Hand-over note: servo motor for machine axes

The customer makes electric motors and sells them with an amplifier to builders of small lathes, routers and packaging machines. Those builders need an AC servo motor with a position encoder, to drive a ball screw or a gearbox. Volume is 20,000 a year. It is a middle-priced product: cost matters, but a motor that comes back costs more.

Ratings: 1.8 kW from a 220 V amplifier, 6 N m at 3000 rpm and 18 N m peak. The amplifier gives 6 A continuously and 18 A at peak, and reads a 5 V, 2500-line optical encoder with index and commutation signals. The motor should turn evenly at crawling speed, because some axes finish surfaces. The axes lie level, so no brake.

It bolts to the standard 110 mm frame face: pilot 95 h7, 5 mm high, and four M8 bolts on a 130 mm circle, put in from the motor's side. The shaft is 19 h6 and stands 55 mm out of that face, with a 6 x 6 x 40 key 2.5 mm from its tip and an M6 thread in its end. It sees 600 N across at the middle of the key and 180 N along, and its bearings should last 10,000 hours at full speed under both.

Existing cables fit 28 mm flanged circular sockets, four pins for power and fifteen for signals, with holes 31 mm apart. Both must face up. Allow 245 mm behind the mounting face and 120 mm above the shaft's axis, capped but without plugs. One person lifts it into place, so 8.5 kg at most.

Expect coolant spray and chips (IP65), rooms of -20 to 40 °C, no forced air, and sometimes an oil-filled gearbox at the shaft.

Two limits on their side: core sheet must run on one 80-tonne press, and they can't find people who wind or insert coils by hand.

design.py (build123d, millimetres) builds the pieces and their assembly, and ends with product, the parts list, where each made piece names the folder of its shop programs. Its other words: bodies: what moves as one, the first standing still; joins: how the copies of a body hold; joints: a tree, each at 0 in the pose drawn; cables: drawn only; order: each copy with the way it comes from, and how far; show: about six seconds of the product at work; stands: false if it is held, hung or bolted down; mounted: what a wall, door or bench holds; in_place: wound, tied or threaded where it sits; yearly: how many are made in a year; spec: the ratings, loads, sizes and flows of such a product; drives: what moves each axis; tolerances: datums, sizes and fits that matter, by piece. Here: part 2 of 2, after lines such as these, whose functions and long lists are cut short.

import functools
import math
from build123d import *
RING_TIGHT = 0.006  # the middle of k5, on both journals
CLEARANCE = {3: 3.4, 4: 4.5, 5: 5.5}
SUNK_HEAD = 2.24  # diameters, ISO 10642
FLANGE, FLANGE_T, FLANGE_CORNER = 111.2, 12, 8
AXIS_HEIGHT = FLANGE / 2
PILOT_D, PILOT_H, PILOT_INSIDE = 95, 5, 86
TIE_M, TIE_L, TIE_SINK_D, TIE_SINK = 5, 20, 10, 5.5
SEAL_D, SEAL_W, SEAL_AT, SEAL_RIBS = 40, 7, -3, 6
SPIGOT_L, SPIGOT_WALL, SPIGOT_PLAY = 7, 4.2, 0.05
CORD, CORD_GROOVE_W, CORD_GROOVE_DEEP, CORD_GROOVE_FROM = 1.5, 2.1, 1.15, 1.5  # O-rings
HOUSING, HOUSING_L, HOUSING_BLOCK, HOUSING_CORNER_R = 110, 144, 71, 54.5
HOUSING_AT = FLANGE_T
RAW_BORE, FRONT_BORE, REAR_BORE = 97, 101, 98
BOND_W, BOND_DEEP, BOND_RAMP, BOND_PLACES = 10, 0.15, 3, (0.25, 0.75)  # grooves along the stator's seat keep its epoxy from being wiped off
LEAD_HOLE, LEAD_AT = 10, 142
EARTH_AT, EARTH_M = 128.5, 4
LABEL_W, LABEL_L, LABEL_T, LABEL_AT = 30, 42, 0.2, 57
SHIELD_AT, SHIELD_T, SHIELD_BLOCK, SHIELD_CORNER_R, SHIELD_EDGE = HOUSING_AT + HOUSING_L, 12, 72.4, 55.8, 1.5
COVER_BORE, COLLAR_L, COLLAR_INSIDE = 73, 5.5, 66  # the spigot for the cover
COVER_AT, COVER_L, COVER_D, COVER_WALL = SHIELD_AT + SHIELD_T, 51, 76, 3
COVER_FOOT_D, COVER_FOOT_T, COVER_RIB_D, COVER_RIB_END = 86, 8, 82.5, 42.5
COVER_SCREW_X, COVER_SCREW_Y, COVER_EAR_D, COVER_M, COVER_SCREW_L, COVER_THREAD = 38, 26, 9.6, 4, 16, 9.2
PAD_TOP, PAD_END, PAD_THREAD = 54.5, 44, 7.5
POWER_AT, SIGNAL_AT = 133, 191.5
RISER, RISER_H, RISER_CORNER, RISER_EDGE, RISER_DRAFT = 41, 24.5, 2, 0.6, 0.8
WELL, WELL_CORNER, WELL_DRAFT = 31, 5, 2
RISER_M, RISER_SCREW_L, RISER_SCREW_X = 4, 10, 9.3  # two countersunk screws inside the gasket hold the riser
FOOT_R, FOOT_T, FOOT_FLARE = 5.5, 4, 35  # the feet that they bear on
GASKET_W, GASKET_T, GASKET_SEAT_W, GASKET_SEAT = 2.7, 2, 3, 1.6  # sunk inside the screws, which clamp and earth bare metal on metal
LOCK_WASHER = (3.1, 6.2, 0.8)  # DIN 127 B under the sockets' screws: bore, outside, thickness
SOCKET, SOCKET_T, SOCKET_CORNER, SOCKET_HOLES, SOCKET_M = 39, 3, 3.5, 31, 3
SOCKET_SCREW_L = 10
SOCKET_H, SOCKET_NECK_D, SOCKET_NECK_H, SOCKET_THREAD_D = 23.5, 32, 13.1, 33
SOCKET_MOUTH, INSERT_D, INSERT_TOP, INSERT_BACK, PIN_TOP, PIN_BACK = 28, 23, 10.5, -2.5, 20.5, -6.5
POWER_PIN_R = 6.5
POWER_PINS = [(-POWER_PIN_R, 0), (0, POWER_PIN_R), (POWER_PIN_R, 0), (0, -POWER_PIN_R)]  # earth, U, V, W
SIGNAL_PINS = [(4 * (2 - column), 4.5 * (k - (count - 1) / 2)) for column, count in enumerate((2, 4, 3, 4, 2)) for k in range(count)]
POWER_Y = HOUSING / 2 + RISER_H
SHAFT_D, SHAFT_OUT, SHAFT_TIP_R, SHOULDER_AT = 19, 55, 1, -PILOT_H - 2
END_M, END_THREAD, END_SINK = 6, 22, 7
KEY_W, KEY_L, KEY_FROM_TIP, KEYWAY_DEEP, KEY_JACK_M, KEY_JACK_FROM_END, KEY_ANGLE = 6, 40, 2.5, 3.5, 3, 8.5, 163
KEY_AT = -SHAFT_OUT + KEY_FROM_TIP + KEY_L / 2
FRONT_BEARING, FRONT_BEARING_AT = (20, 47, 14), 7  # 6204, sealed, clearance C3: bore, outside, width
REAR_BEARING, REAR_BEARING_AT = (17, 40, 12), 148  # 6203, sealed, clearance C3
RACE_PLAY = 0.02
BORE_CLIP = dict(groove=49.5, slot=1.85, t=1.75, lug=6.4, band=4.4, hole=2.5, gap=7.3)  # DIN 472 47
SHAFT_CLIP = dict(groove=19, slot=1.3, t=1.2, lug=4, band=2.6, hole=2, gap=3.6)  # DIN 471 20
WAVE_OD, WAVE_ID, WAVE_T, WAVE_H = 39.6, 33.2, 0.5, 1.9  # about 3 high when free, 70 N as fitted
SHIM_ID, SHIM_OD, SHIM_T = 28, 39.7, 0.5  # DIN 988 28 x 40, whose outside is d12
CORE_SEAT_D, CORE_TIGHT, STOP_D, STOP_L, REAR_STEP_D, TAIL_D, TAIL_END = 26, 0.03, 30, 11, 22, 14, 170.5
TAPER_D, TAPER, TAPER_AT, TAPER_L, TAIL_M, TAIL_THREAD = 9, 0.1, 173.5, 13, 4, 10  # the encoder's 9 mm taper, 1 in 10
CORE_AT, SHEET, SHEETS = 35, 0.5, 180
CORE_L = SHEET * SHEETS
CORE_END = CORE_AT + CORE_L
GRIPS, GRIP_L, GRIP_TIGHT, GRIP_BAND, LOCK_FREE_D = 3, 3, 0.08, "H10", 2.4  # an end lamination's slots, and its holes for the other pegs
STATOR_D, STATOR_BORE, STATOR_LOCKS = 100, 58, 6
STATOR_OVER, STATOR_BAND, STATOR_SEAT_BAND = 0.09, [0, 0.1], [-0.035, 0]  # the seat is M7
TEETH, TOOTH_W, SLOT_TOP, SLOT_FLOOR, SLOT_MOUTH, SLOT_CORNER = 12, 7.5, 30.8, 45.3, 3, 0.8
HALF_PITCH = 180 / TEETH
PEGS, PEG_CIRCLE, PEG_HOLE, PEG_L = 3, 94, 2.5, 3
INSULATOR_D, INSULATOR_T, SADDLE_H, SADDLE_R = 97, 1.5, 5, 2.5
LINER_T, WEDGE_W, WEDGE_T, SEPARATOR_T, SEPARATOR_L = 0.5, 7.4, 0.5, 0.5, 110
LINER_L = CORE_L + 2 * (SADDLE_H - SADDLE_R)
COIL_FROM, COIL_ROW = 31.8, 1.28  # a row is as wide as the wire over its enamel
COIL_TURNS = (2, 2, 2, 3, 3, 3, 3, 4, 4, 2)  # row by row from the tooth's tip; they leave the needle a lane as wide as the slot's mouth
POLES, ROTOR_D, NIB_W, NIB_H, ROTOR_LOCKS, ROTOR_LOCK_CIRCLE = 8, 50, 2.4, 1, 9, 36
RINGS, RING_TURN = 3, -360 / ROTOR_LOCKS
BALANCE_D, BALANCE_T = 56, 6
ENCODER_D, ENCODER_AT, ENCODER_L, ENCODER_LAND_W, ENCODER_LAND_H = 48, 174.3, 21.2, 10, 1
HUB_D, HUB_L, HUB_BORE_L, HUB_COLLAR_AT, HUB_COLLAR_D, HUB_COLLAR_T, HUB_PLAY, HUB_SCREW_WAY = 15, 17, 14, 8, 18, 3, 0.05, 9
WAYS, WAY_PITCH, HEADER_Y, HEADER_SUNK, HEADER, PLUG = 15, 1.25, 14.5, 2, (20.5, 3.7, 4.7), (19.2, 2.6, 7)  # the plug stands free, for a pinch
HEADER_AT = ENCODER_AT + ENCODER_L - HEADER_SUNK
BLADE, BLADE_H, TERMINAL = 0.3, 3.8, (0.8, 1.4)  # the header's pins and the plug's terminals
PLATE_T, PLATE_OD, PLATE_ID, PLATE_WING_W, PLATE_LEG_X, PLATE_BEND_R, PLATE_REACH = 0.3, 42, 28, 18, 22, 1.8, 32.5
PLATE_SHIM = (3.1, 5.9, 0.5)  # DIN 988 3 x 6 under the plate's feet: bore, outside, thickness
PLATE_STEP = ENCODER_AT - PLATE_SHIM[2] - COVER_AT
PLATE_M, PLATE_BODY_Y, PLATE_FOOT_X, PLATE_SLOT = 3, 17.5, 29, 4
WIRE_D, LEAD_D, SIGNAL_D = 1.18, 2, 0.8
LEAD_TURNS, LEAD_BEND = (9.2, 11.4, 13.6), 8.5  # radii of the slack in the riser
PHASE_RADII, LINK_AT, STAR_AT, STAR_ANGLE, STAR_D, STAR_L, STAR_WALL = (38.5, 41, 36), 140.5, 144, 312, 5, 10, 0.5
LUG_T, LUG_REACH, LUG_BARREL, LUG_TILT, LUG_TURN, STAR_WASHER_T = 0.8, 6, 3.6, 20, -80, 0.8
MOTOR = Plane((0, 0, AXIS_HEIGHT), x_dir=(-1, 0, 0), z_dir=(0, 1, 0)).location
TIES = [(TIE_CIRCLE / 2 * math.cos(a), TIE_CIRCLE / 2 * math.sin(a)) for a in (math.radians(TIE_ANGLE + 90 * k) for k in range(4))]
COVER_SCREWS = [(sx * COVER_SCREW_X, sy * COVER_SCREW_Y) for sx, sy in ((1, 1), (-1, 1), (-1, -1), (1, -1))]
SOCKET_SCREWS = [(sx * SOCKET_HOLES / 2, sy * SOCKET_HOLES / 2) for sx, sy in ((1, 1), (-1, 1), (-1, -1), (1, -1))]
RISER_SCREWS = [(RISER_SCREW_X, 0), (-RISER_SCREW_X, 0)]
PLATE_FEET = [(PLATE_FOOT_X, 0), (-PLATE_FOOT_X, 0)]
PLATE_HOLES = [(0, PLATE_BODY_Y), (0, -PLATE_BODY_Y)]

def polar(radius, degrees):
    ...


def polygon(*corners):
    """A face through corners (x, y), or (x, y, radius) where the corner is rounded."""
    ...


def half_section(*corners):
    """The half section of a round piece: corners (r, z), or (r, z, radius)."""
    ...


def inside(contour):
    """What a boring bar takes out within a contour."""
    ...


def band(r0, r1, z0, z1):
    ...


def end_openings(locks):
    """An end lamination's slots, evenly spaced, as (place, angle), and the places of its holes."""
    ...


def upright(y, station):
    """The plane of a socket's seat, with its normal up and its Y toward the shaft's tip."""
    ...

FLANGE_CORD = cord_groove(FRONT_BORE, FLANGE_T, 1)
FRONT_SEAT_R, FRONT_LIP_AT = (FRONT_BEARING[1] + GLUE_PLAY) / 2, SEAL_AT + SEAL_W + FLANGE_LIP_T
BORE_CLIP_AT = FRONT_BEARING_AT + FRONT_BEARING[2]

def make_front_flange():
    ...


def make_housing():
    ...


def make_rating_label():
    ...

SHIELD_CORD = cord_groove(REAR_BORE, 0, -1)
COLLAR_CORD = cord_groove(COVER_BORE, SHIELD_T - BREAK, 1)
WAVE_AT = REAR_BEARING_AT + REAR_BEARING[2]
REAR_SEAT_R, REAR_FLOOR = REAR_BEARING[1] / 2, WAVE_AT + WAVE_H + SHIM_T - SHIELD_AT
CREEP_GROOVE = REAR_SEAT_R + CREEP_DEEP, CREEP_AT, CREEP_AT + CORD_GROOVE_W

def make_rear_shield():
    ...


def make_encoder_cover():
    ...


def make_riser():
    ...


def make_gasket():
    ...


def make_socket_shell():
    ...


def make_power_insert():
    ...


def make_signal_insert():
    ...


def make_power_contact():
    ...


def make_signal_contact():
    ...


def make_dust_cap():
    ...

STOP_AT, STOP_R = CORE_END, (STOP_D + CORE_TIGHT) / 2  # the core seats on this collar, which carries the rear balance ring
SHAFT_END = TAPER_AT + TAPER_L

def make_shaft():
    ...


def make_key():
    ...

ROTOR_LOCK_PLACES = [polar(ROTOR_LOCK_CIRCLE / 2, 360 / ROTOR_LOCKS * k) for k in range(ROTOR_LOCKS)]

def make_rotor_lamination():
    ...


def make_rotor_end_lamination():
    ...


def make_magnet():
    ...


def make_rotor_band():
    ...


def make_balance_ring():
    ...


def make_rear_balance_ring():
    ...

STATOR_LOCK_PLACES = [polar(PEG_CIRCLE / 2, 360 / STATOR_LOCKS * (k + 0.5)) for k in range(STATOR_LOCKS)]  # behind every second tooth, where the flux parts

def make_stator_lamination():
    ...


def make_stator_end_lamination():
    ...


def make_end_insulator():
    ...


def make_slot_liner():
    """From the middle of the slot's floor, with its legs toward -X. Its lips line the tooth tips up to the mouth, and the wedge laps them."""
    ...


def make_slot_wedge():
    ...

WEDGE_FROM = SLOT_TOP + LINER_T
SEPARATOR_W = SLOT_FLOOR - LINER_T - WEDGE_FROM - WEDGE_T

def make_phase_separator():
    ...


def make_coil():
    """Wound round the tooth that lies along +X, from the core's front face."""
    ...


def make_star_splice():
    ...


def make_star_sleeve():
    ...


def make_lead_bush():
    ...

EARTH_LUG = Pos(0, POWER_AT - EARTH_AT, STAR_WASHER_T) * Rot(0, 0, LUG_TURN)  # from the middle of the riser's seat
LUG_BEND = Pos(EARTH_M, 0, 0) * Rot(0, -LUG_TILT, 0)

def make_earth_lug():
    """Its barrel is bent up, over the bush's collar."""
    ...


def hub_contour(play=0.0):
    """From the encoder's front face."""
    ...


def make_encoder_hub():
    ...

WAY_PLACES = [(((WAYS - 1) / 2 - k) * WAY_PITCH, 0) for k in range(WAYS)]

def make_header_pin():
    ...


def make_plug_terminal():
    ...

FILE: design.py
def make_encoder_body():
    """The unit's fixed part: base, cap and the shroud of its header."""
    standing = Align.CENTER, Align.CENTER, Align.MIN
    with BuildPart() as body:
        revolve(half_section((HUB_SCREW_WAY / 2, 0), (ENCODER_D / 2, 0), (ENCODER_D / 2, ENCODER_L, 1.5), (HUB_SCREW_WAY / 2, ENCODER_L)), Axis.Z)
        revolve(inside(hub_contour(HUB_PLAY)), Axis.Z, mode=Mode.SUBTRACT)
        with BuildSketch():  # the spring plate bears on one land only, and is free to flex beside it
            Circle(ENCODER_D)
            Rectangle(ENCODER_LAND_W, 2 * ENCODER_D, mode=Mode.SUBTRACT)
        extrude(amount=ENCODER_LAND_H, mode=Mode.SUBTRACT)
        with Locations(*PLATE_HOLES):  # the heads that hold the plate
            Cylinder(PLATE_M / 2, PLATE_T, align=(Align.CENTER, Align.CENTER, Align.MAX))
            with Locations((0, 0, -PLATE_T)):
                Cone(PLATE_M - 1, PLATE_M - 0.2, 2, align=(Align.CENTER, Align.CENTER, Align.MAX))
        with Locations((0, HEADER_Y, ENCODER_L - HEADER_SUNK)):
            Box(*HEADER, align=standing)
            with Locations((0, 0, 1)):
                Box(*PLUG, align=standing, mode=Mode.SUBTRACT)
                with Locations((0, PLUG[1] / 2)):  # the keyway
                    Box(6, 2, PLUG[2], align=standing, mode=Mode.SUBTRACT)
            with Locations(*WAY_PLACES):
                add(make_header_pin(), mode=Mode.SUBTRACT)
    return body.part


def make_encoder_plug():
    with BuildPart() as plug:
        Box(*PLUG, align=(Align.CENTER, Align.CENTER, Align.MIN))
        with Locations((0, PLUG[1] / 2)):
            Box(5.8, 1, PLUG[2], align=(Align.CENTER, Align.CENTER, Align.MIN))
        with Locations(*WAY_PLACES):
            Box(*TERMINAL, 2 * PLUG[2], mode=Mode.SUBTRACT)
    return plug.part


def make_spring_plate():
    """From the face that bears on the encoder; two feet step down to the shield."""
    t, r, leg, step = PLATE_T, PLATE_BEND_R, PLATE_LEG_X, PLATE_STEP
    side = [(0, 0), (leg, 0, r + t), (leg, t - step, r), (PLATE_REACH, t - step), (PLATE_REACH, -step), (leg - t, -step, r + t), (leg - t, -t, r), (0, -t)]
    with BuildPart() as plate:
        extrude(Plane.XZ * polygon(*side), PLATE_OD / 2, both=True)
        mirror(about=Plane.YZ)
        with BuildSketch() as plan:
            Circle(PLATE_OD / 2)
            Rectangle(2 * PLATE_REACH, PLATE_WING_W)
            Circle(PLATE_REACH, mode=Mode.INTERSECT)
            fillet(plan.vertices().filter_by(lambda v: abs(v.Y) > 1), 1)
            Circle(PLATE_ID / 2, mode=Mode.SUBTRACT)
            with Locations(*PLATE_HOLES):
                Circle(CLEARANCE[PLATE_M] / 2, mode=Mode.SUBTRACT)
            with Locations(*PLATE_FEET):  # the slots let the commutation tracks be set to the rotor
                SlotCenterToCenter(PLATE_SLOT, CLEARANCE[PLATE_M], rotation=90, mode=Mode.SUBTRACT)
        extrude(amount=-step, mode=Mode.INTERSECT)
    return plate.part


# ---------------------------------------------------------------- standard parts


def ring(bore, outer, thick):
    with BuildPart() as piece:
        revolve(band(bore / 2, outer / 2, 0, thick), Axis.Z)
    return piece.part


def bearing_rings(bore, outer, width):
    r, big, wall, edge = bore / 2, outer / 2, 0.16 * (outer - bore), 0.6
    track, ball = (r + big) / 2, 0.15 * (outer - bore)
    with BuildPart() as inner_ring:
        revolve(half_section((r, edge), (r + edge, 0), (r + wall, 0), (r + wall, width), (r + edge, width), (r, width - edge)), Axis.Z)
        with Locations((0, 0, width / 2)):
            Torus(track, ball + RACE_PLAY, mode=Mode.SUBTRACT)
    with BuildPart() as outer_ring:
        half = [(r + wall + 0.05, 0.3), (big - wall, 0.3), (big - wall, 0), (big - edge, 0), (big, edge)]
        revolve(half_section(*half, *[(x, width - z) for x, z in half[::-1]]), Axis.Z)
        with Locations((0, 0, width / 2)):
            Torus(track, ball)
    return inner_ring.part, outer_ring.part


def bore_circlip(groove, t, lug, band, hole, gap, **_):
    outer = groove / 2
    reach, across = outer - lug + hole, gap / 2 + hole
    turn = math.asin(across / reach)
    with BuildPart() as clip:
        with BuildSketch() as flat:
            Circle(outer + band)
            with Locations((0, -0.2 * band)):
                Circle(outer - 0.8 * band, mode=Mode.SUBTRACT)
            with Locations(Rot(0, 0, math.degrees(turn))), Locations((-gap / 4, -outer)):
                Rectangle(2 * hole + gap / 2, 2 * lug)
            mirror(about=Plane.YZ)
            Circle(outer, mode=Mode.INTERSECT)
            Rectangle(gap, 2 * outer, align=(Align.CENTER, Align.MAX), mode=Mode.SUBTRACT)
            fillet(flat.vertices(), 0.2 * band)
            with Locations(*[(side * across, -reach * math.cos(turn)) for side in (-1, 1)]):
                Circle(hole / 2, mode=Mode.SUBTRACT)
        extrude(amount=t)
    return clip.part


def shaft_circlip(groove, t, lug, band, hole, gap, **_):
    inner, across = groove / 2, gap / 2 + hole
    with BuildPart() as clip:
        with BuildSketch() as flat:
            with Locations((0, 0.2 * band)):
                Circle(inner + 0.8 * band)
            with Locations((-across, -0.6 * inner), (across, -0.6 * inner)):
                Rectangle(2 * hole, inner + lug, align=(Align.CENTER, Align.MAX))
            Circle(inner + lug, mode=Mode.INTERSECT)
            Circle(inner, mode=Mode.SUBTRACT)
            Rectangle(gap, inner + 2 * lug, align=(Align.CENTER, Align.MAX), mode=Mode.SUBTRACT)
            fillet(flat.vertices(), 0.15 * band)
            down = math.sqrt((inner + lug - hole) ** 2 - across**2)
            with Locations((-across, -down), (across, -down)):
                Circle(hole / 2, mode=Mode.SUBTRACT)
        extrude(amount=t)
    return clip.part


def make_wave_washer():
    def wave(radius):
        rise = (WAVE_H - WAVE_T) / 2
        return Edge.make_spline([(*polar(radius, a), rise + polar(rise, 3 * a)[0]) for a in range(0, 360, 10)], periodic=True)

    with BuildPart() as washer:
        extrude(Face.make_surface_from_curves(wave(WAVE_ID / 2), wave(WAVE_OD / 2)), WAVE_T, dir=(0, 0, 1))
    return washer.part


GARTER_R, GARTER_D, GARTER_DEEP = FRONT_BEARING[0] / 2 + 2.6, 1.4, 1


def make_oil_seal():
    """As it sits in its bore and on the shaft, from its open side, which faces the driven machine's oil."""
    r, outer = FRONT_BEARING[0] / 2, SEAL_D / 2
    back = GARTER_R - GARTER_D / 2
    with BuildPart() as seal:
        revolve(half_section(
            (outer - 1.6, 0), (outer - 0.3, 0), (outer, 0.4), (outer, SEAL_W - 0.8), (outer - 0.6, SEAL_W), (r + 1.5, SEAL_W), (r + 1.4, SEAL_W - 2), (r, 1.6),
            (r + 1, 0.2), (back, 0.2), (back, 2), (r + 2.8, SEAL_W - 2, 0.5), (outer - 1.9, SEAL_W - 2, 0.5),
        ), Axis.Z)
        with Locations((0, 0, SEAL_W - 2)), PolarLocations(outer - 3.5, SEAL_RIBS, 30):
            Box(4, 0.8, 2)
    return seal.part


def make_garter_spring():
    with BuildPart() as spring:
        Torus(GARTER_R, GARTER_D / 2)
    return spring.part


def make_spring_washer():
    """As it sits, pressed flat."""
    bore, outer, thick = LOCK_WASHER
    with BuildPart() as washer:
        add(ring(bore, outer, thick))
        Box(outer, 0.3, 2 * thick, align=(Align.MIN, Align.CENTER, Align.CENTER), mode=Mode.SUBTRACT)
    return washer.part


def o_ring(bore):
    """With that outside diameter."""
    with BuildPart() as cord:
        Torus((bore - CORD) / 2, CORD / 2)
    return cord.part


def shank(m, length):
    tip = 0.12 * m
    return (0, -length), (m / 2 - tip, -length), (m / 2, tip - length), (m / 2, 0)


def cap_screw(m, length):
    """ISO 4762."""
    head, key = {4: (7, 3), 5: (8.5, 4)}[m]
    with BuildPart() as screw:
        revolve(half_section(*shank(m, length), (head / 2, 0), (head / 2, 0.9 * m), (head / 2 - 0.08 * m, m), (0, m)), Axis.Z)
        with BuildSketch(Plane.XY.offset(m)):
            RegularPolygon(key / 2, 6, major_radius=False)
        extrude(amount=-0.55 * m, mode=Mode.SUBTRACT)
    return screw.part


def countersunk_screw(m, length):
    """ISO 10642, from the top of its head."""
    head, key = SUNK_HEAD * m, {4: 2.5}[m]
    with BuildPart() as screw:
        revolve(half_section(*shank(m, length)[:-1], (m / 2, (m - head) / 2), (head / 2, 0), (0, 0)), Axis.Z)
        with BuildSketch():
            RegularPolygon(key / 2, 6, major_radius=False)
        extrude(amount=-0.4 * m, mode=Mode.SUBTRACT)
    return screw.part


def pan_screw(m, length):
    """ISO 7045."""
    head, high = {3: (5.6, 2.4), 4: (8, 3.1)}[m]
    with BuildPart() as screw:
        revolve(half_section(*shank(m, length), (head / 2, 0), (head / 2, high, 0.58 * high), (0, high)), Axis.Z)
        with BuildSketch(Plane.XY.offset(high)):
            Rectangle(0.5 * head, 0.12 * head)
            Rectangle(0.12 * head, 0.5 * head)
        extrude(amount=-0.55 * high, mode=Mode.SUBTRACT)
    return screw.part


# ---------------------------------------------------------------- places and wiring


def at(station, x=0.0, y=0.0):
    return MOTOR * Pos(x, y, station)


def on_top(y, station, x=0.0, forward=0.0):
    return MOTOR * upright(y, station).location * Pos(x, forward, 0)


def rounded(*corners):
    """Points and directions along a line of corners, each rounded as widely as its neighbours allow."""
    points = [Vector(corner) for corner in corners]
    legs = [b - a for a, b in zip(points, points[1:])]
    room = [leg.length / (1 if k in (0, len(legs) - 1) else 2) for k, leg in enumerate(legs)]
    run = [(points[0], legs[0])]
    for k, corner in enumerate(points[1:-1]):
        back = min(room[k], room[k + 1])
        run += [(corner - legs[k].normalized() * back, legs[k]), (corner + legs[k + 1].normalized() * back, legs[k + 1])]
    return [*run, (points[-1], legs[-1])]


def cable(d, finish, run):
    run = [step for k, step in enumerate(run) if k == 0 or (step[0] - run[k - 1][0]).length > 0.05]
    axes = Plane(MOTOR)
    return {"d": d, "finish": finish, "through": [["frame", list(axes.from_local_coords(point)), list((axes.from_local_coords(way) - axes.origin).normalized())] for point, way in run]}


def lead(d, finish, *corners):
    return cable(d, finish, rounded(*corners))


def slack(x, behind, radius, degrees):
    """A lead's turn round the riser's well, from the bush up to its pin, which lets the socket be lifted for soldering."""
    start, low, high = math.degrees(math.atan2(-x, behind)), HOUSING / 2, POWER_Y + PIN_BACK
    length = radius * math.radians(degrees - start)
    unrolled = FilletPolyline((0, low), (0, low + LEAD_BEND), (length, high - LEAD_BEND), (length, high), radius=LEAD_BEND - 0.5).wire()

    def place(t):
        u, y, _ = unrolled @ t
        r = radius + (math.hypot(x, behind) - radius) * max(1 - u / LEAD_BEND, 0) ** 2 + (POWER_PIN_R - radius) * max(1 - (length - u) / (2 * radius), 0) ** 2
        back, across = polar(r, start + (degrees - start) * u / length)
        return Vector(-across, y, POWER_AT + back)

    steps = round(unrolled.length / 5)
    return [(place(k / steps), place(min(k / steps + 0.002, 1)) - place(max(k / steps - 0.002, 0))) for k in range(steps + 1)]


def coil_end(phase, angle):
    """Where a wire leaves the rear end turns."""
    radius = PHASE_RADII[phase]
    turns = COIL_TURNS[int((radius - COIL_FROM) / COIL_ROW)]
    return (*polar(radius, angle), CORE_END + SADDLE_H + (turns - 0.5) * COIL_ROW)


def arc(phase, start, end, station):
    steps = max(int(abs(end - start) / 12), 1)
    return [(*polar(PHASE_RADII[phase], start + (end - start) * k / steps), station) for k in range(steps + 1)]


def motor_wiring():
    wires, top, wall = [], HOUSING / 2, REAR_BORE / 2
    for phase, (colour, first, across, along) in enumerate((("red", 90, 0, -1.3), ("yellow", 120, -1.2, 0.9), ("blue", 60, 1.2, 0.9))):
        for angle in (first, first + 90, first + 180):
            wires.append(lead(WIRE_D, "copper", coil_end(phase, angle + 3), *arc(phase, angle + 3, angle + 87, LINK_AT), coil_end(phase, angle + 87)))
        last, mouth = first + 273, Vector(*polar((PHASE_RADII[0] + PHASE_RADII[phase]) / 2, STAR_ANGLE), STAR_AT)
        run = Vector(*polar(4, STAR_ANGLE + 90))
        wires.append(lead(WIRE_D, "copper", coil_end(phase, last), *arc(phase, last, STAR_ANGLE + 9, STAR_AT)[:-1], tuple(mouth + run), tuple(mouth)))
        (x, y, z), station = coil_end(phase, first - 7 if across > 0 else first - 3 if across else first), LEAD_AT + along
        rise = [(x, y, station), (across, wall - 8, station)] if across else [(x, y, station)]
        in_riser = slack(across, station - POWER_AT, LEAD_TURNS[phase], 180 + 90 * phase)
        wires.append(cable(LEAD_D, f"{colour} plastic", rounded((x, y, z - 1.5), *rise, (across, top, station)) + in_riser))
    return [*wires, lead(LEAD_D, "yellow-green plastic", *earth_loop())]


def earth_loop():
    """From the lug's barrel once round the well, under the phase leads, and up to its pin."""
    seat, pin = upright(HOUSING / 2, POWER_AT).location, POWER_PINS[0][0]
    over, wall, front = FOOT_T + 2.5, WELL / 2 - LEAD_D, WELL / 2 - 1.9 * LEAD_D
    barrel = [(seat * EARTH_LUG * LUG_BEND * Pos(LUG_REACH + more, 0, LUG_BARREL / 2)).position for more in (0, 2.5 * LEAD_D)]
    corners = [(wall, POWER_AT - LEAD_AT, over), (wall, front, over), (pin, front, over), (pin, 0, over), (pin, 0, RISER_H + PIN_BACK)]
    return [*barrel, *[(seat * Pos(*corner)).position for corner in corners]]


def encoder_wiring():
    wires, plug, cups = [], HEADER_AT + 1 + PLUG[2], PAD_TOP + PIN_BACK
    colours = ["grey", "red", "black", "blue", "green", "yellow", "#20308a", "#146030", "#a08a10", "brown", "#909090", "white", "#50301a", "#505050", "#c8c0b0"]
    for colour, (x, forward), (way, _) in zip(colours, SIGNAL_PINS, WAY_PLACES):
        near, far, low, pin = plug + 3.5, plug + 12, -HEADER_Y - 6, SIGNAL_AT - forward
        loop = [(way, ENCODER_D / 2 - 2, far), (way, low, far), (way, low, near), (way, HEADER_Y, near)]  # the cover comes off before the plug does
        wires.append(lead(SIGNAL_D, f"{colour} plastic", (x, cups, pin), (x, cups - 7, pin), *loop, (way, HEADER_Y, plug)))
    return wires


if __name__ == "__main__":
    stator_sheet, rotor_sheet, insulator, coil = make_stator_lamination(), make_rotor_lamination(), make_end_insulator(), make_coil()
    liner, wedge, separator, magnet = make_slot_liner(), make_slot_wedge(), make_phase_separator(), make_magnet()
    gasket, shell, dust_cap, power_pin, signal_pin = make_gasket(), make_socket_shell(), make_dust_cap(), make_power_contact(), make_signal_contact()
    front_inner, front_outer = bearing_rings(*FRONT_BEARING)
    rear_inner, rear_outer = bearing_rings(*REAR_BEARING)
    tie_screw, cover_screw = cap_screw(TIE_M, TIE_L), cap_screw(COVER_M, COVER_SCREW_L)
    riser_screw, socket_screw, plate_screw = countersunk_screw(RISER_M, RISER_SCREW_L), pan_screw(SOCKET_M, SOCKET_SCREW_L), pan_screw(PLATE_M, 6)
    flip, keyed = Rot(180, 0, 0), MOTOR * Rot(0, 0, KEY_ANGLE)
    slots = [at(CORE_AT + CORE_L / 2) * Rot(0, 0, (2 * k + 1) * HALF_PITCH) for k in range(TEETH)]
    rings = [keyed * Pos(0, 0, CORE_AT + k * CORE_L / RINGS) * Rot(0, 0, k * RING_TURN) for k in range(RINGS)]
    rotor_stack = [place * Pos(0, 0, k * SHEET) for place in rings for k in range(SHEETS // RINGS)]
    star = at(STAR_AT) * Rot(0, 0, STAR_ANGLE) * Pos(PHASE_RADII[0], 0, 0) * Rot(90, 0, 0)
    header_pin, terminal = make_header_pin(), make_plug_terminal()
    lock_washer, plate_shim, squeeze = make_spring_washer(), ring(*PLATE_SHIM), (GASKET_T - GASKET_SEAT) / 2
    stator_stack = [at(CORE_AT + k * SHEET) for k in range(SHEETS)]
    sockets = ((POWER_Y, POWER_AT), (PAD_TOP, SIGNAL_AT))
    assembly = Compound(children=[
        at(0) * make_front_flange(),  # Front flange-1
        at(HOUSING_AT) * make_housing(),  # Housing-1
        at(SHIELD_AT) * make_rear_shield(),  # Rear shield-1
        at(COVER_AT) * make_encoder_cover(),  # Encoder cover-1
        on_top(HOUSING / 2, LABEL_AT) * make_rating_label(),  # Rating label-1
        *[at(TIE_SINK, x, y) * flip * tie_screw for x, y in TIES],  # Tie screw, thread lock
        *[at(COVER_AT - TIE_SINK, x, y) * tie_screw for x, y in TIES],  # Tie screw, thread lock
        *[at(COVER_AT + COVER_FOOT_T, x, y) * cover_screw for x, y in COVER_SCREWS],  # Cover screw, thread lock
        at(sum(FLANGE_CORD[1:]) / 2) * o_ring(FRONT_BORE),  # Flange O-ring-1
        at(SHIELD_AT + sum(SHIELD_CORD[1:]) / 2) * o_ring(REAR_BORE),  # Shield O-ring-1
        at(SHIELD_AT + sum(COLLAR_CORD[1:]) / 2) * o_ring(COVER_BORE),  # Cover O-ring-1
        at(SEAL_AT) * make_oil_seal(),  # Oil seal-1
        at(SEAL_AT + GARTER_DEEP) * make_garter_spring(),  # Oil seal garter-1
        at(FRONT_BEARING_AT) * front_inner,  # Front bearing inner ring-1
        at(FRONT_BEARING_AT) * front_outer,  # Front bearing outer ring-1
        at(BORE_CLIP_AT) * bore_circlip(**BORE_CLIP),  # Bore circlip-1
        at(FRONT_BEARING_AT - SHAFT_CLIP["t"]) * shaft_circlip(**SHAFT_CLIP),  # Shaft circlip-1
        at(REAR_BEARING_AT) * rear_inner,  # Rear bearing inner ring-1
        at(REAR_BEARING_AT) * rear_outer,  # Rear bearing outer ring-1
        at(SHIELD_AT + sum(CREEP_GROOVE[1:]) / 2) * o_ring(REAR_BEARING[1] + 2 * CORD),  # Bearing O-ring-1
        at(WAVE_AT) * make_wave_washer(),  # Wave washer-1
        at(WAVE_AT + WAVE_H) * ring(SHIM_ID, SHIM_OD, SHIM_T),  # Shim ring-1
        keyed * make_shaft(),  # Shaft-1
        keyed * Plane((SHAFT_D / 2 - KEYWAY_DEEP, 0, KEY_AT), x_dir=(0, 0, 1), z_dir=(1, 0, 0)).location * make_key(),  # Key-1
        *[place * rotor_sheet for place in rotor_stack[:-1]],  # Rotor lamination
        rotor_stack[-1] * make_rotor_end_lamination(),  # Rotor end lamination-1
        *[place * Rot(0, 0, 360 / POLES * k) * magnet for place in rings for k in range(POLES)],  # Magnet
        at(CORE_AT) * make_rotor_band(),  # Rotor band-1
        at(CORE_AT - BALANCE_T) * make_balance_ring(),  # Balance ring-1
        at(CORE_END) * make_rear_balance_ring(),  # Rear balance ring-1
        *[place * stator_sheet for place in stator_stack[:-1]],  # Stator lamination
        stator_stack[-1] * make_stator_end_lamination(),  # Stator end lamination-1
        *[place * insulator for place in (at(CORE_AT) * flip, at(CORE_END))],  # End insulator
        *[place * Pos(SLOT_FLOOR, 0, -LINER_L / 2) * liner for place in slots],  # Slot liner
        *[place * Pos(WEDGE_FROM, 0, 0) * Rot(0, 90, 0) * wedge for place in slots],  # Slot wedge
        *[place * Pos(WEDGE_FROM + WEDGE_T + SEPARATOR_W / 2, SEPARATOR_T / 2, 0) * Rot(90, 0, 90) * separator for place in slots],  # Phase separator
        *[at(CORE_AT) * Rot(0, 0, 2 * k * HALF_PITCH) * coil for k in range(TEETH)],  # Coil
        star * make_star_splice(),  # Star point splice-1
        star * make_star_sleeve(),  # Star point sleeve-1
        on_top(HOUSING / 2, LEAD_AT) * make_lead_bush(),  # Lead bush-1
        on_top(HOUSING / 2, EARTH_AT) * ring(EARTH_M + 0.3, 2 * EARTH_M, STAR_WASHER_T),  # Serrated washer-1
        on_top(HOUSING / 2, POWER_AT) * EARTH_LUG * make_earth_lug(),  # Earth lug-1
        on_top(HOUSING / 2 + STAR_WASHER_T + LUG_T, EARTH_AT) * pan_screw(EARTH_M, 8),  # Earth screw-1
        *[on_top(y - squeeze, station) * gasket for y, station in ((HOUSING / 2, POWER_AT), (POWER_Y - GASKET_SEAT, POWER_AT), (PAD_TOP - GASKET_SEAT, SIGNAL_AT))],  # Gasket
        on_top(HOUSING / 2, POWER_AT) * make_riser(),  # Riser-1
        *[on_top(HOUSING / 2 + FOOT_T, POWER_AT, *hole) * riser_screw for hole in RISER_SCREWS],  # Riser screw, thread lock
        on_top(POWER_Y, POWER_AT) * shell,  # Power socket shell-1
        on_top(POWER_Y, POWER_AT) * make_power_insert(),  # Power socket insert-1
        *[on_top(POWER_Y, POWER_AT, *pin) * power_pin for pin in POWER_PINS],  # Power socket contact
        *[on_top(y + SOCKET_T, station, *hole) * lock_washer for y, station in sockets for hole in SOCKET_SCREWS],  # Spring washer
        on_top(PAD_TOP, SIGNAL_AT) * shell,  # Encoder socket shell-1
        on_top(PAD_TOP, SIGNAL_AT) * make_signal_insert(),  # Encoder socket insert-1
        *[on_top(PAD_TOP, SIGNAL_AT, *pin) * signal_pin for pin in SIGNAL_PINS],  # Encoder socket contact
        *[on_top(y + SOCKET_T + LOCK_WASHER[2], station, *hole) * socket_screw for y, station in sockets for hole in SOCKET_SCREWS],  # Socket screw
        *[on_top(y + SOCKET_H, station) * dust_cap for y, station in sockets],  # Dust cap
        at(ENCODER_AT) * make_encoder_body(),  # Encoder body-1
        at(ENCODER_AT) * make_encoder_hub(),  # Encoder hub-1
        at(ENCODER_AT) * make_spring_plate(),  # Spring plate-1
        *[at(COVER_AT, x, y) * plate_shim for x, y in PLATE_FEET],  # Plate shim

        *[at(HEADER_AT, x, HEADER_Y) * header_pin for x, _ in WAY_PLACES],  # Encoder header pin
        at(HEADER_AT + 1, 0, HEADER_Y) * make_encoder_plug(),  # Encoder plug-1
        *[at(HEADER_AT + 1, x, HEADER_Y) * terminal for x, _ in WAY_PLACES],  # Encoder plug terminal
        at(TAPER_AT + HUB_L) * cap_screw(TAIL_M, 12),  # Hub screw, thread lock-1
        *[at(COVER_AT + PLATE_SHIM[2] + PLATE_T, x, y) * plate_screw for x, y in PLATE_FEET],  # Plate screw, thread lock
    ])


# ---------------------------------------------------------------- the product


def copies(name, last, first=1):
    return [f"{name}-{k}" for k in range(first, last + 1)]


def put(names, way, travel):
    return {"put": [names] if isinstance(names, str) else names, "from": way, "travel": travel}


def made(folder, material, finish, **more):
    return {"folder": folder, "material": material, "finish": finish, **more}


def bought(name, material, finish, grams, **more):
    return {"bought": name, "material": material, "finish": finish, "grams": grams, **more}


FRONT, REAR, ABOVE = [0, -1, 0], [0, 1, 0], [0, 0, 1]
STATOR_SHEETS, ROTOR_SHEETS = ([*copies(f"{core} lamination", SHEETS - 1), f"{core} end lamination-1"] for core in ("Stator", "Rotor"))
MAGNETS, BALANCE_RINGS = copies("Magnet", RINGS * POLES), ["Balance ring-1", "Rear balance ring-1"]
COILS, LINERS, WEDGES, SEPARATORS = (copies(name, TEETH) for name in ("Coil", "Slot liner", "Slot wedge", "Phase separator"))
POWER_SOCKET = ["Power socket shell-1", "Power socket insert-1", *copies("Power socket contact", len(POWER_PINS))]
ENCODER_SOCKET = ["Encoder socket shell-1", "Encoder socket insert-1", *copies("Encoder socket contact", WAYS)]
POWER_UNIT, SIGNAL_UNIT = "flanged circular socket YD28, 4 pins, keyed, 500 V 25 A, IP65", "flanged circular socket YD28, 15 pins, keyed, 5 A, IP65"
ENCODER = ["Encoder body-1", "Encoder hub-1", "Spring plate-1", *copies("Encoder header pin", WAYS)]
ENCODER_UNIT = "optical servo encoder 48 mm, 2500 lines, ABZ and 8-pole UVW line drivers, 5 V 0.2 A, 100 C, taper 9 mm 1:10, spring plate for 0.5 mm end offset"
PLUG_UNIT = "keyed crimp plug, 15 ways, 1.25 mm pitch, 1 A"
FRONT_UNIT, REAR_UNIT = "deep groove ball bearing 6204-2RS C3, 20 x 47 x 14", "deep groove ball bearing 6203-2RS C3, 17 x 40 x 12"
SEAL_UNIT = "rotary shaft seal 20 x 40 x 7, type A, nbr"
BLACK = "#1c1c1f paint"


def fit(d, station, size):
    return {"at": [0, d / 2, station], "size": size}


def level(r, station, band):
    """A face that sets the bearings' preload or the encoder's place."""
    return {"at": [0, r, station], "place": band}


def cord_floor(groove, size="h9"):
    return fit(2 * groove[0], sum(groove[1:]) / 2, size)


def grip_widths(locks):
    """An end lamination's slots, each sized at its round end."""
    return [{"at": [*polar(math.hypot(*place) + GRIP_L / 2, angle), SHEET / 2], "size": GRIP_BAND} for place, angle in end_openings(locks)[0]]


def drawing(face, register, *seats, others=()):
    """A piece is measured from the face it seats on and its register, with which its other seats run true."""
    return {"general": "ISO 2768-mK", "datums": [face, register["at"]], "features": [register, *[{**seat, "position": 0.04} for seat in seats], *others]}


def stacked(name, sheets):
    """A core, as the die's stacking chute builds it."""
    return {"group": name, "steps": [{"put": [sheets[0]]}, *[put(sheet, REAR, 2) for sheet in sheets[1:]]]}


def radial(degrees):
    x, y = polar(1, degrees)
    return [-x, 0, y]


product = {
    "name": "AC servo motor 1.8 kW, 110 mm frame",
    "yearly": 20000,
    "pieces": {
        "Front flange": made("front_flange", "aluminium A356", "aluminium", inside=BLACK),  # black all over, but for its turned face and pilot
        "Housing": made("housing", "aluminium 6063-T6", BLACK),
        "Rear shield": made("rear_shield", "aluminium A356", BLACK),
        "Encoder cover": made("encoder_cover", "aluminium A356", BLACK),
        "Riser": made("riser", "aluminium A380", BLACK),
        "Rating label": made("rating_label", "PET", "#e4e4e4 plastic"),
        "Gasket": made("gasket", "rubber NBR", "black rubber"),
        "Dust cap": made("dust_cap", "LDPE", "translucent grey plastic"),
        "Shaft": made("shaft", "steel C45", "bright steel"),
        "Rotor lamination": made("rotor_lamination", "electrical steel M400-50A", "steel"),
        "Rotor end lamination": made("rotor_end_lamination", "electrical steel M400-50A", "steel"),
        "Balance ring": made("balance_ring", "brass C360", "brass"),
        "Rear balance ring": made("rear_balance_ring", "brass C360", "brass"),
        "Stator lamination": made("stator_lamination", "electrical steel M400-50A", "steel"),
        "Stator end lamination": made("stator_end_lamination", "electrical steel M400-50A", "steel"),
        "End insulator": made("end_insulator", "PBT-GF30 V0", "#e8e2d0 plastic"),
        "Slot liner": made("slot_liner", "PET", "white plastic"),
        "Slot wedge": made("slot_wedge", "PET", "white plastic"),
        "Phase separator": made("phase_separator", "PET", "white plastic"),
        # Wire and tape are bought by the reel, and wound in place; each winding is drawn as one solid
        "Coil": bought(f"enamelled copper wire {WIRE_D} mm, grade 2, class F, {sum(COIL_TURNS)} turns to a stator coil", "copper", "copper", 62),
        "Rotor band": bought("glass fibre banding tape in epoxy, 0.3 mm", "glass fibre", "#b8b088 plastic", 9),
        "Magnet": bought("neodymium arc magnet N38SH, 56.4 x 50 x 29, 39 degrees, magnetised radially", "neodymium", "nickel", 12.6),
        "Key": bought("parallel key DIN6885 A 6 x 6 x 40 with M3 jacking hole, steel C45", "steel C45", "bright steel", 10),
        "Front bearing inner ring": bought(FRONT_UNIT, "bearing steel 100Cr6", "bright steel", 32),
        "Front bearing outer ring": bought(FRONT_UNIT, "bearing steel 100Cr6", "bright steel", 74),
        "Rear bearing inner ring": bought(REAR_UNIT, "bearing steel 100Cr6", "bright steel", 20),
        "Rear bearing outer ring": bought(REAR_UNIT, "bearing steel 100Cr6", "bright steel", 45),
        "Bore circlip": bought("bore circlip DIN 472 47 x 1.75, groove 49.5 x 1.85", "spring steel", "blackened spring steel", 6.5),
        "Shaft circlip": bought("shaft circlip DIN 471 20 x 1.2, groove 19 x 1.3", "spring steel", "blackened spring steel", 1.3),
        "Wave washer": bought("wave spring washer for bearing 6203, 39.6 x 33.2 x 0.5, 70 N", "spring steel", "bright steel", 1.4, flexible=True),
        "Shim ring": bought("shim ring 28 x 40 x 0.5, steel, DIN 988", "steel", "bright steel", 2.4),
        "Plate shim": bought("shim ring 3 x 6 x 0.5, steel, DIN 988", "steel", "bright steel", 0.08),  # 0.1, 0.2 and 0.3 thick are stocked too, to make up 0.1 to 0.9
        "Spring washer": bought("spring lock washer M3, DIN 127 B, 3.1 x 6.2 x 0.8", "spring steel", "zinc steel", 0.12),
        "Oil seal": bought(SEAL_UNIT, "rubber", "black rubber", 11),
        "Oil seal garter": bought(SEAL_UNIT, "spring steel", "bright steel", 0.5),
        "Flange O-ring": {"bought": f"ORING {FRONT_BORE - 2 * CORD:g}x{CORD}"},
        "Shield O-ring": {"bought": f"ORING {REAR_BORE - 2 * CORD:g}x{CORD}"},
        "Cover O-ring": {"bought": f"ORING {COVER_BORE - 2 * CORD:g}x{CORD}"},
        "Bearing O-ring": {"bought": f"ORING {REAR_BEARING[1]}x{CORD}"},
        "Power socket shell": bought(POWER_UNIT, "zinc", BLACK, 55),
        "Power socket insert": bought(POWER_UNIT, "PBT-GF30 V0", "black plastic", 8),
        "Power socket contact": bought(POWER_UNIT, "brass", "silver", 1.2),
        "Encoder socket shell": bought(SIGNAL_UNIT, "zinc", BLACK, 55),
        "Encoder socket insert": bought(SIGNAL_UNIT, "PBT-GF30 V0", "black plastic", 8),
        "Encoder socket contact": bought(SIGNAL_UNIT, "brass", "gold", 0.3),
        "Star point splice": bought("bare crimp splice, 4 mm2", "copper", "tin", 0.8),
        "Star point sleeve": bought("closed-end insulating sleeve for winding joints, aramid paper, class F 155 C", "aramid paper", "white plastic", 0.1),
        "Lead bush": bought("insulating snap bush for a 10 mm hole in a 6 mm wall, bore 8", "PA6", "white plastic", 0.3),
        "Earth lug": bought("bare crimp ring terminal 1.5 mm2, M4", "copper", "tin", 0.7),
        "Serrated washer": bought("serrated lock washer DIN 6798 A 4.3", "spring steel", "zinc steel", 0.2),
        "Encoder body": bought(ENCODER_UNIT, "aluminium", "black plastic", 73),
        "Encoder hub": bought(ENCODER_UNIT, "brass", "brass", 22),
        "Spring plate": bought(ENCODER_UNIT, "stainless spring steel 301", "stainless steel", 3, flexible=True),
        "Encoder header pin": bought(ENCODER_UNIT, "brass", "tin", 0.003),
        "Encoder plug": bought(PLUG_UNIT, "PA6", "white plastic", 0.2),
        "Encoder plug terminal": bought(PLUG_UNIT, "phosphor bronze", "tin", 0.03),
        "Tie screw, thread lock": {"bought": f"ISO4762 M{TIE_M}x{TIE_L}", "finish": "zinc steel"},
        "Cover screw, thread lock": {"bought": f"ISO4762 M{COVER_M}x{COVER_SCREW_L}", "finish": "zinc steel"},
        "Hub screw, thread lock": {"bought": "ISO4762 M4x12"},
        "Riser screw, thread lock": {"bought": f"ISO10642 M{RISER_M}x{RISER_SCREW_L}", "finish": "zinc steel"},
        "Socket screw": {"bought": f"ISO7045 M{SOCKET_M}x{SOCKET_SCREW_L}", "finish": "zinc steel"},
        "Plate screw, thread lock": {"bought": "ISO7045 M3x6"},
        "Earth screw": {"bought": "ISO7045 M4x8"},
    },
    "bodies": {
        "frame": ["Housing-1"],
        "rotor": [
            "Shaft-1", "Key-1", *ROTOR_SHEETS, *MAGNETS, "Rotor band-1", *BALANCE_RINGS, "Front bearing inner ring-1", "Rear bearing inner ring-1",
            "Shaft circlip-1", "Encoder hub-1", "Hub screw, thread lock-1",
        ],
    },
    "joins": [
        *[[*pair, "press"] for sheets in (STATOR_SHEETS, ROTOR_SHEETS) for pair in (sheets[:2], sheets[-2:])],
        *[[sheet, "Housing-1", "press"] for sheet in (STATOR_SHEETS[0], STATOR_SHEETS[-1])],
        *[[STATOR_SHEETS[round(place * SHEETS)], "Housing-1", "glue"] for place in BOND_PLACES],  # class F epoxy in both grooves, which the hot housing cures
        # The wound stator is dipped in varnish and baked, which also seals its interlocked laminations together
        *[[*pair, "glue"] for pair in zip(STATOR_SHEETS[1:-2], STATOR_SHEETS[2:-1])],
        ["End insulator-1", STATOR_SHEETS[0], "glue"],
        ["End insulator-2", STATOR_SHEETS[-1], "glue"],
        *[[coil, liner, "glue"] for coil, liner in zip(COILS, LINERS)],
        *[[coil, end, "tie"] for coil in COILS for end in copies("End insulator", 2)],
        *[[separator, other, "glue"] for separator, *others in zip(SEPARATORS, LINERS, WEDGES) for other in others],
        ["Star point sleeve-1", "Star point splice-1", "glue"],
        # The rotor's core and rings are pressed over knurls. Each magnet is bonded to all the laminations under it, of which the middle one is listed
        *[[sheet, "Shaft-1", "press"] for sheet in (*ROTOR_SHEETS, *BALANCE_RINGS)],
        *[[magnet, ROTOR_SHEETS[(2 * (k // POLES) + 1) * SHEETS // RINGS // 2], "glue"] for k, magnet in enumerate(MAGNETS)],
        *[[magnet, "Rotor band-1", "glue"] for magnet in MAGNETS],
        ["Key-1", "Shaft-1", "press"],
        ["Front bearing inner ring-1", "Shaft-1", "press"],
        ["Rear bearing inner ring-1", "Shaft-1", "press"],
        ["Front bearing outer ring-1", "Front flange-1", "glue"],  # bearing retaining compound, cured warm; the circlip takes the thrust
        ["Oil seal-1", "Front flange-1", "press"],
        ["Bore circlip-1", "Front flange-1", "snap"],
        ["Shaft circlip-1", "Shaft-1", "snap"],
        ["Encoder plug-1", "Encoder body-1", "press"],  # pushed in by hand, and held by its terminals and a friction latch
        ["Lead bush-1", "Housing-1", "snap"],
        ["Rating label-1", "Housing-1", "glue"],
        ["Dust cap-1", "Power socket shell-1", "snap"],
        ["Dust cap-2", "Encoder socket shell-1", "snap"],
    ],
    "joints": [{"name": "shaft", "type": "hinge", "on": "frame", "moves": "rotor", "at": [0, FRONT_BEARING_AT, AXIS_HEIGHT], "axis": FRONT}],
    "drives": [{"joint": "shaft", "by": ["Coil-1", "Rotor band-1"], "rated": 6, "peak": 18, "speed": 18000, "brake": False}],
    # Power: three phases of 220 V, 6 A rated and 18 A peak, from the amplifier's bridge to power socket pins 2, 3, 4 (U red, V yellow, W blue, 1.5 mm2).
    #   Each lead feeds four coils in series, and the three last ends meet in the star point. Pin 1 earths the housing at a screw of its own.
    # Encoder: 5 V, 0.2 A at most, from the amplifier to encoder socket pins 2 and 3; pin 1 is the shield. The encoder's
    #   line drivers send A, B, Z (pins 4 to 9) and U, V, W (pins 10 to 15) through the plug and fifteen wires to the amplifier's encoder input.
    # There is no brake, fan or stop button: the amplifier stands in the machine's cabinet, whose contactor cuts it.
    "cables": [*motor_wiring(), *encoder_wiring()],
    "order": [
        stacked("stator core", STATOR_SHEETS),
        stacked("rotor core", ROTOR_SHEETS),
        {"group": "stator", "steps": [
            {"put": ["@stator core"]},
            put("End insulator-1", FRONT, 10),
            put("End insulator-2", REAR, 10),
            put(LINERS, REAR, 110),
            *[{"put": [coil], "in_place": "wound"} for coil in COILS],
            put(WEDGES, REAR, 110),
            put(SEPARATORS, REAR, 120),
            put("Star point splice-1", REAR, 20),
            put("Star point sleeve-1", radial(STAR_ANGLE - 90), STAR_L),
        ]},
        {"group": "flange", "steps": [
            {"put": ["Front flange-1"]},
            put(["Front bearing inner ring-1", "Front bearing outer ring-1"], REAR, 25),
            put("Bore circlip-1", REAR, 10),
            put("Flange O-ring-1", REAR, 15),
        ]},
        {"group": "rotor", "steps": [
            {"put": ["Shaft-1"]},
            put("@rotor core", FRONT, 190),  # in one stroke, at any angle: the encoder is set to the poles later
            put("Balance ring-1", FRONT, 100),
            put("Rear balance ring-1", REAR, 70),
            *[put(magnet, radial(KEY_ANGLE + k // POLES * RING_TURN + k % POLES * 360 / POLES), 10) for k, magnet in enumerate(MAGNETS)],
            {"put": ["Rotor band-1"], "in_place": "wound"},
            put(["Rear bearing inner ring-1", "Rear bearing outer ring-1"], REAR, 45),
            put("@flange", FRONT, 90),
            put("Shaft circlip-1", FRONT, 65),
            put(["Oil seal-1", "Oil seal garter-1"], FRONT, 65),
        ]},
        {"group": "shield", "steps": [
            {"put": ["Rear shield-1"]},
            put("Shield O-ring-1", FRONT, 10),
            put("Cover O-ring-1", REAR, 10),
            put("Shim ring-1", FRONT, 20),  # this and the wave washer stick in the seat's grease
            put("Wave washer-1", FRONT, 20),
            put("Bearing O-ring-1", FRONT, 10),
        ]},
        {"group": "cover", "steps": [
            {"put": ["Encoder cover-1"]},
            put("Gasket-3", ABOVE, 5),
            put(ENCODER_SOCKET, ABOVE, 15),
            put(copies("Spring washer", 8, 5), ABOVE, 5),
            put(copies("Socket screw", 8, 5), ABOVE, 15),
        ]},
        {"put": ["Housing-1"]},
        put("@stator", FRONT, 140),  # spread with epoxy, into the housing at 180 C, on a mandrel whose blade in a slot mouth turns the leads toward their hole
        put("Lead bush-1", ABOVE, 10),
        put("@shield", REAR, 15),
        put(copies("Tie screw, thread lock", 8, 5), REAR, 25),
        put("@rotor", FRONT, 180),
        put(copies("Tie screw, thread lock", 4), FRONT, 30),
        put("Serrated washer-1", ABOVE, 5),
        put("Earth lug-1", ABOVE, 5),
        put("Earth screw-1", ABOVE, 12),
        put("Gasket-1", ABOVE, 10),
        put("Riser-1", ABOVE, 10),
        put(copies("Riser screw, thread lock", 2), ABOVE, 35),
        put("Gasket-2", ABOVE, 5),
        put(POWER_SOCKET, ABOVE, 15),
        put(copies("Spring washer", 4), ABOVE, 5),
        put(copies("Socket screw", 4), ABOVE, 15),
        put(copies("Plate shim", 2), REAR, 25),  # picked for the measured taper, and held by a dab of grease until the screws are in
        put(ENCODER, REAR, 25),  # slipped onto the taper, never pressed or struck
        put("Hub screw, thread lock-1", REAR, 20),  # 1.2 N m, with the shaft held at its output end
        put(copies("Plate screw, thread lock", 2), REAR, 30),
        put(["Encoder plug-1", *copies("Encoder plug terminal", WAYS)], REAR, 10),
        put("@cover", REAR, 40),
        put(copies("Cover screw, thread lock", 4), REAR, 55),
        put("Key-1", radial(KEY_ANGLE), 8),
        put("Rating label-1", ABOVE, 5),
        put(copies("Dust cap", 2), ABOVE, 15),
    ],
    "show": [
        {"move": {"shaft": 90}, "seconds": 0.7},
        {"move": {"shaft": 180}, "seconds": 0.7},
        {"move": {"shaft": 900}, "seconds": 2.6, "steady": True},
        {"move": {"shaft": 0}, "seconds": 2},
    ],
    "spec": {
        "size": [FLANGE, SHAFT_OUT + COVER_AT + COVER_L, None],
        "grams": 7400,
        "volts": 220,
        "watts": 1800,
        "ip": 65,
        "celsius": [-20, 40],
        "ambient": 70,  # the air round the encoder at rated load, in a room of 40 C
        "rpm": 3000,
        "mates": [["Front flange-1", "PCD 130"], ["Shaft-1", "M6"]],
        "loads": [
            {"joint": "shaft", "newton_metres": 18},
            {"on": "Shaft-1", "newtons": 600, "way": [0, 0, -1], "at": [0, KEY_AT, AXIS_HEIGHT + SHAFT_D / 2]},
            {"on": "Shaft-1", "newtons": 180, "way": REAR, "at": [0, -SHAFT_OUT, AXIS_HEIGHT + END_SINK]},
        ],
    },
    # The levels hold the wave washer's room to 1.7 to 2.3 mm, and the taper to 0.35 mm of its place behind the shield
    "tolerances": {
        "Front flange": drawing(
            [0, FRONT_BORE / 2 + 2, FLANGE_T], fit(FRONT_BORE - SPIGOT_PLAY, FLANGE_T + SPIGOT_L - 2, "h7"),
            fit(2 * FRONT_SEAT_R, FRONT_BEARING_AT + 5, "JS6"), fit(PILOT_D, -PILOT_H / 2, "h7"), fit(SEAL_D, 0, "H8"),
            others=[level(FRONT_SEAT_R - 1.5, FRONT_BEARING_AT, 0.03), level(PILOT_D / 2 + 4, 0, 0.05), cord_floor(FLANGE_CORD)],
        ),
        "Housing": drawing(
            [0, HOUSING / 2 - 2, 0], fit(FRONT_BORE, 4, "H7"), fit(REAR_BORE, HOUSING_L - 4, "H7"),
            *[fit(STATOR_D, CORE_AT - HOUSING_AT + land, STATOR_SEAT_BAND) for land in (5, CORE_L / 2, CORE_L - 5)],
            others=[level(HOUSING / 2 - 2, HOUSING_L, 0.05)],
        ),
        "Rear shield": drawing(
            [0, FLANGE / 2 - 3, 0], fit(REAR_BORE - SPIGOT_PLAY, 2 - SPIGOT_L, "h7"), fit(REAR_BEARING[1], 1, "H6"),
            others=[
                level(REAR_SEAT_R - 3, REAR_FLOOR, 0.03), level(PLATE_FOOT_X, SHIELD_T, 0.05), fit(COVER_BORE - SPIGOT_PLAY, SHIELD_T + COLLAR_L - 1.5, "h8"),
                cord_floor(SHIELD_CORD), cord_floor(COLLAR_CORD), cord_floor(CREEP_GROOVE, "H8"),
            ],
        ),
        "Encoder cover": drawing([0, -COVER_FOOT_D / 2 + 2, 0], fit(COVER_BORE, COLLAR_L / 2, "H8")),
        "Shaft": drawing(
            [0, FRONT_BEARING[0] / 2 + 1, BORE_CLIP_AT], fit(FRONT_BEARING[0] + RING_TIGHT, FRONT_BEARING_AT + 5, "js5"),
            fit(REAR_BEARING[0] + RING_TIGHT, REAR_BEARING_AT + 5, "js5"), fit(SHAFT_D, KEY_AT, "h6"),
            fit(CORE_SEAT_D + CORE_TIGHT, CORE_AT + CORE_L / 2, "js7"), fit(2 * STOP_R, STOP_AT + BALANCE_T / 2, "js7"),
            others=[
                level(REAR_BEARING[0] / 2 + 1, REAR_BEARING_AT, 0.05), level(TAIL_M / 2 + 1, SHAFT_END, 0.05),
                {**fit(TAPER_D, TAPER_AT - 1, "js6"), "position": 0.02},  # the taper's gauge diameter, ground in one plunge with the cone
            ],
        ),
        **{
            sheet: drawing([0, PEG_CIRCLE / 2 + 2, 0], fit(STATOR_D + STATOR_OVER, SHEET / 2, STATOR_BAND), others=slots)  # the blanking die wears larger
            for sheet, slots in (("Stator lamination", []), ("Stator end lamination", grip_widths(STATOR_LOCK_PLACES)))
        },
        "Rotor end lamination": {"datums": [[0, ROTOR_D / 2 - 2, 0], [0, CORE_SEAT_D / 2, SHEET / 2]], "features": grip_widths(ROTOR_LOCK_PLACES)},
        "Balance ring": drawing([0, BALANCE_D / 2 - 5, 0], fit(CORE_SEAT_D, BALANCE_T / 2, "H7")),
        "Rear balance ring": drawing([0, BALANCE_D / 2 - 5, 0], fit(STOP_D, BALANCE_T / 2, "H7")),
    },
    "stands": False,
    "mounted": ["Front flange-1"],
}
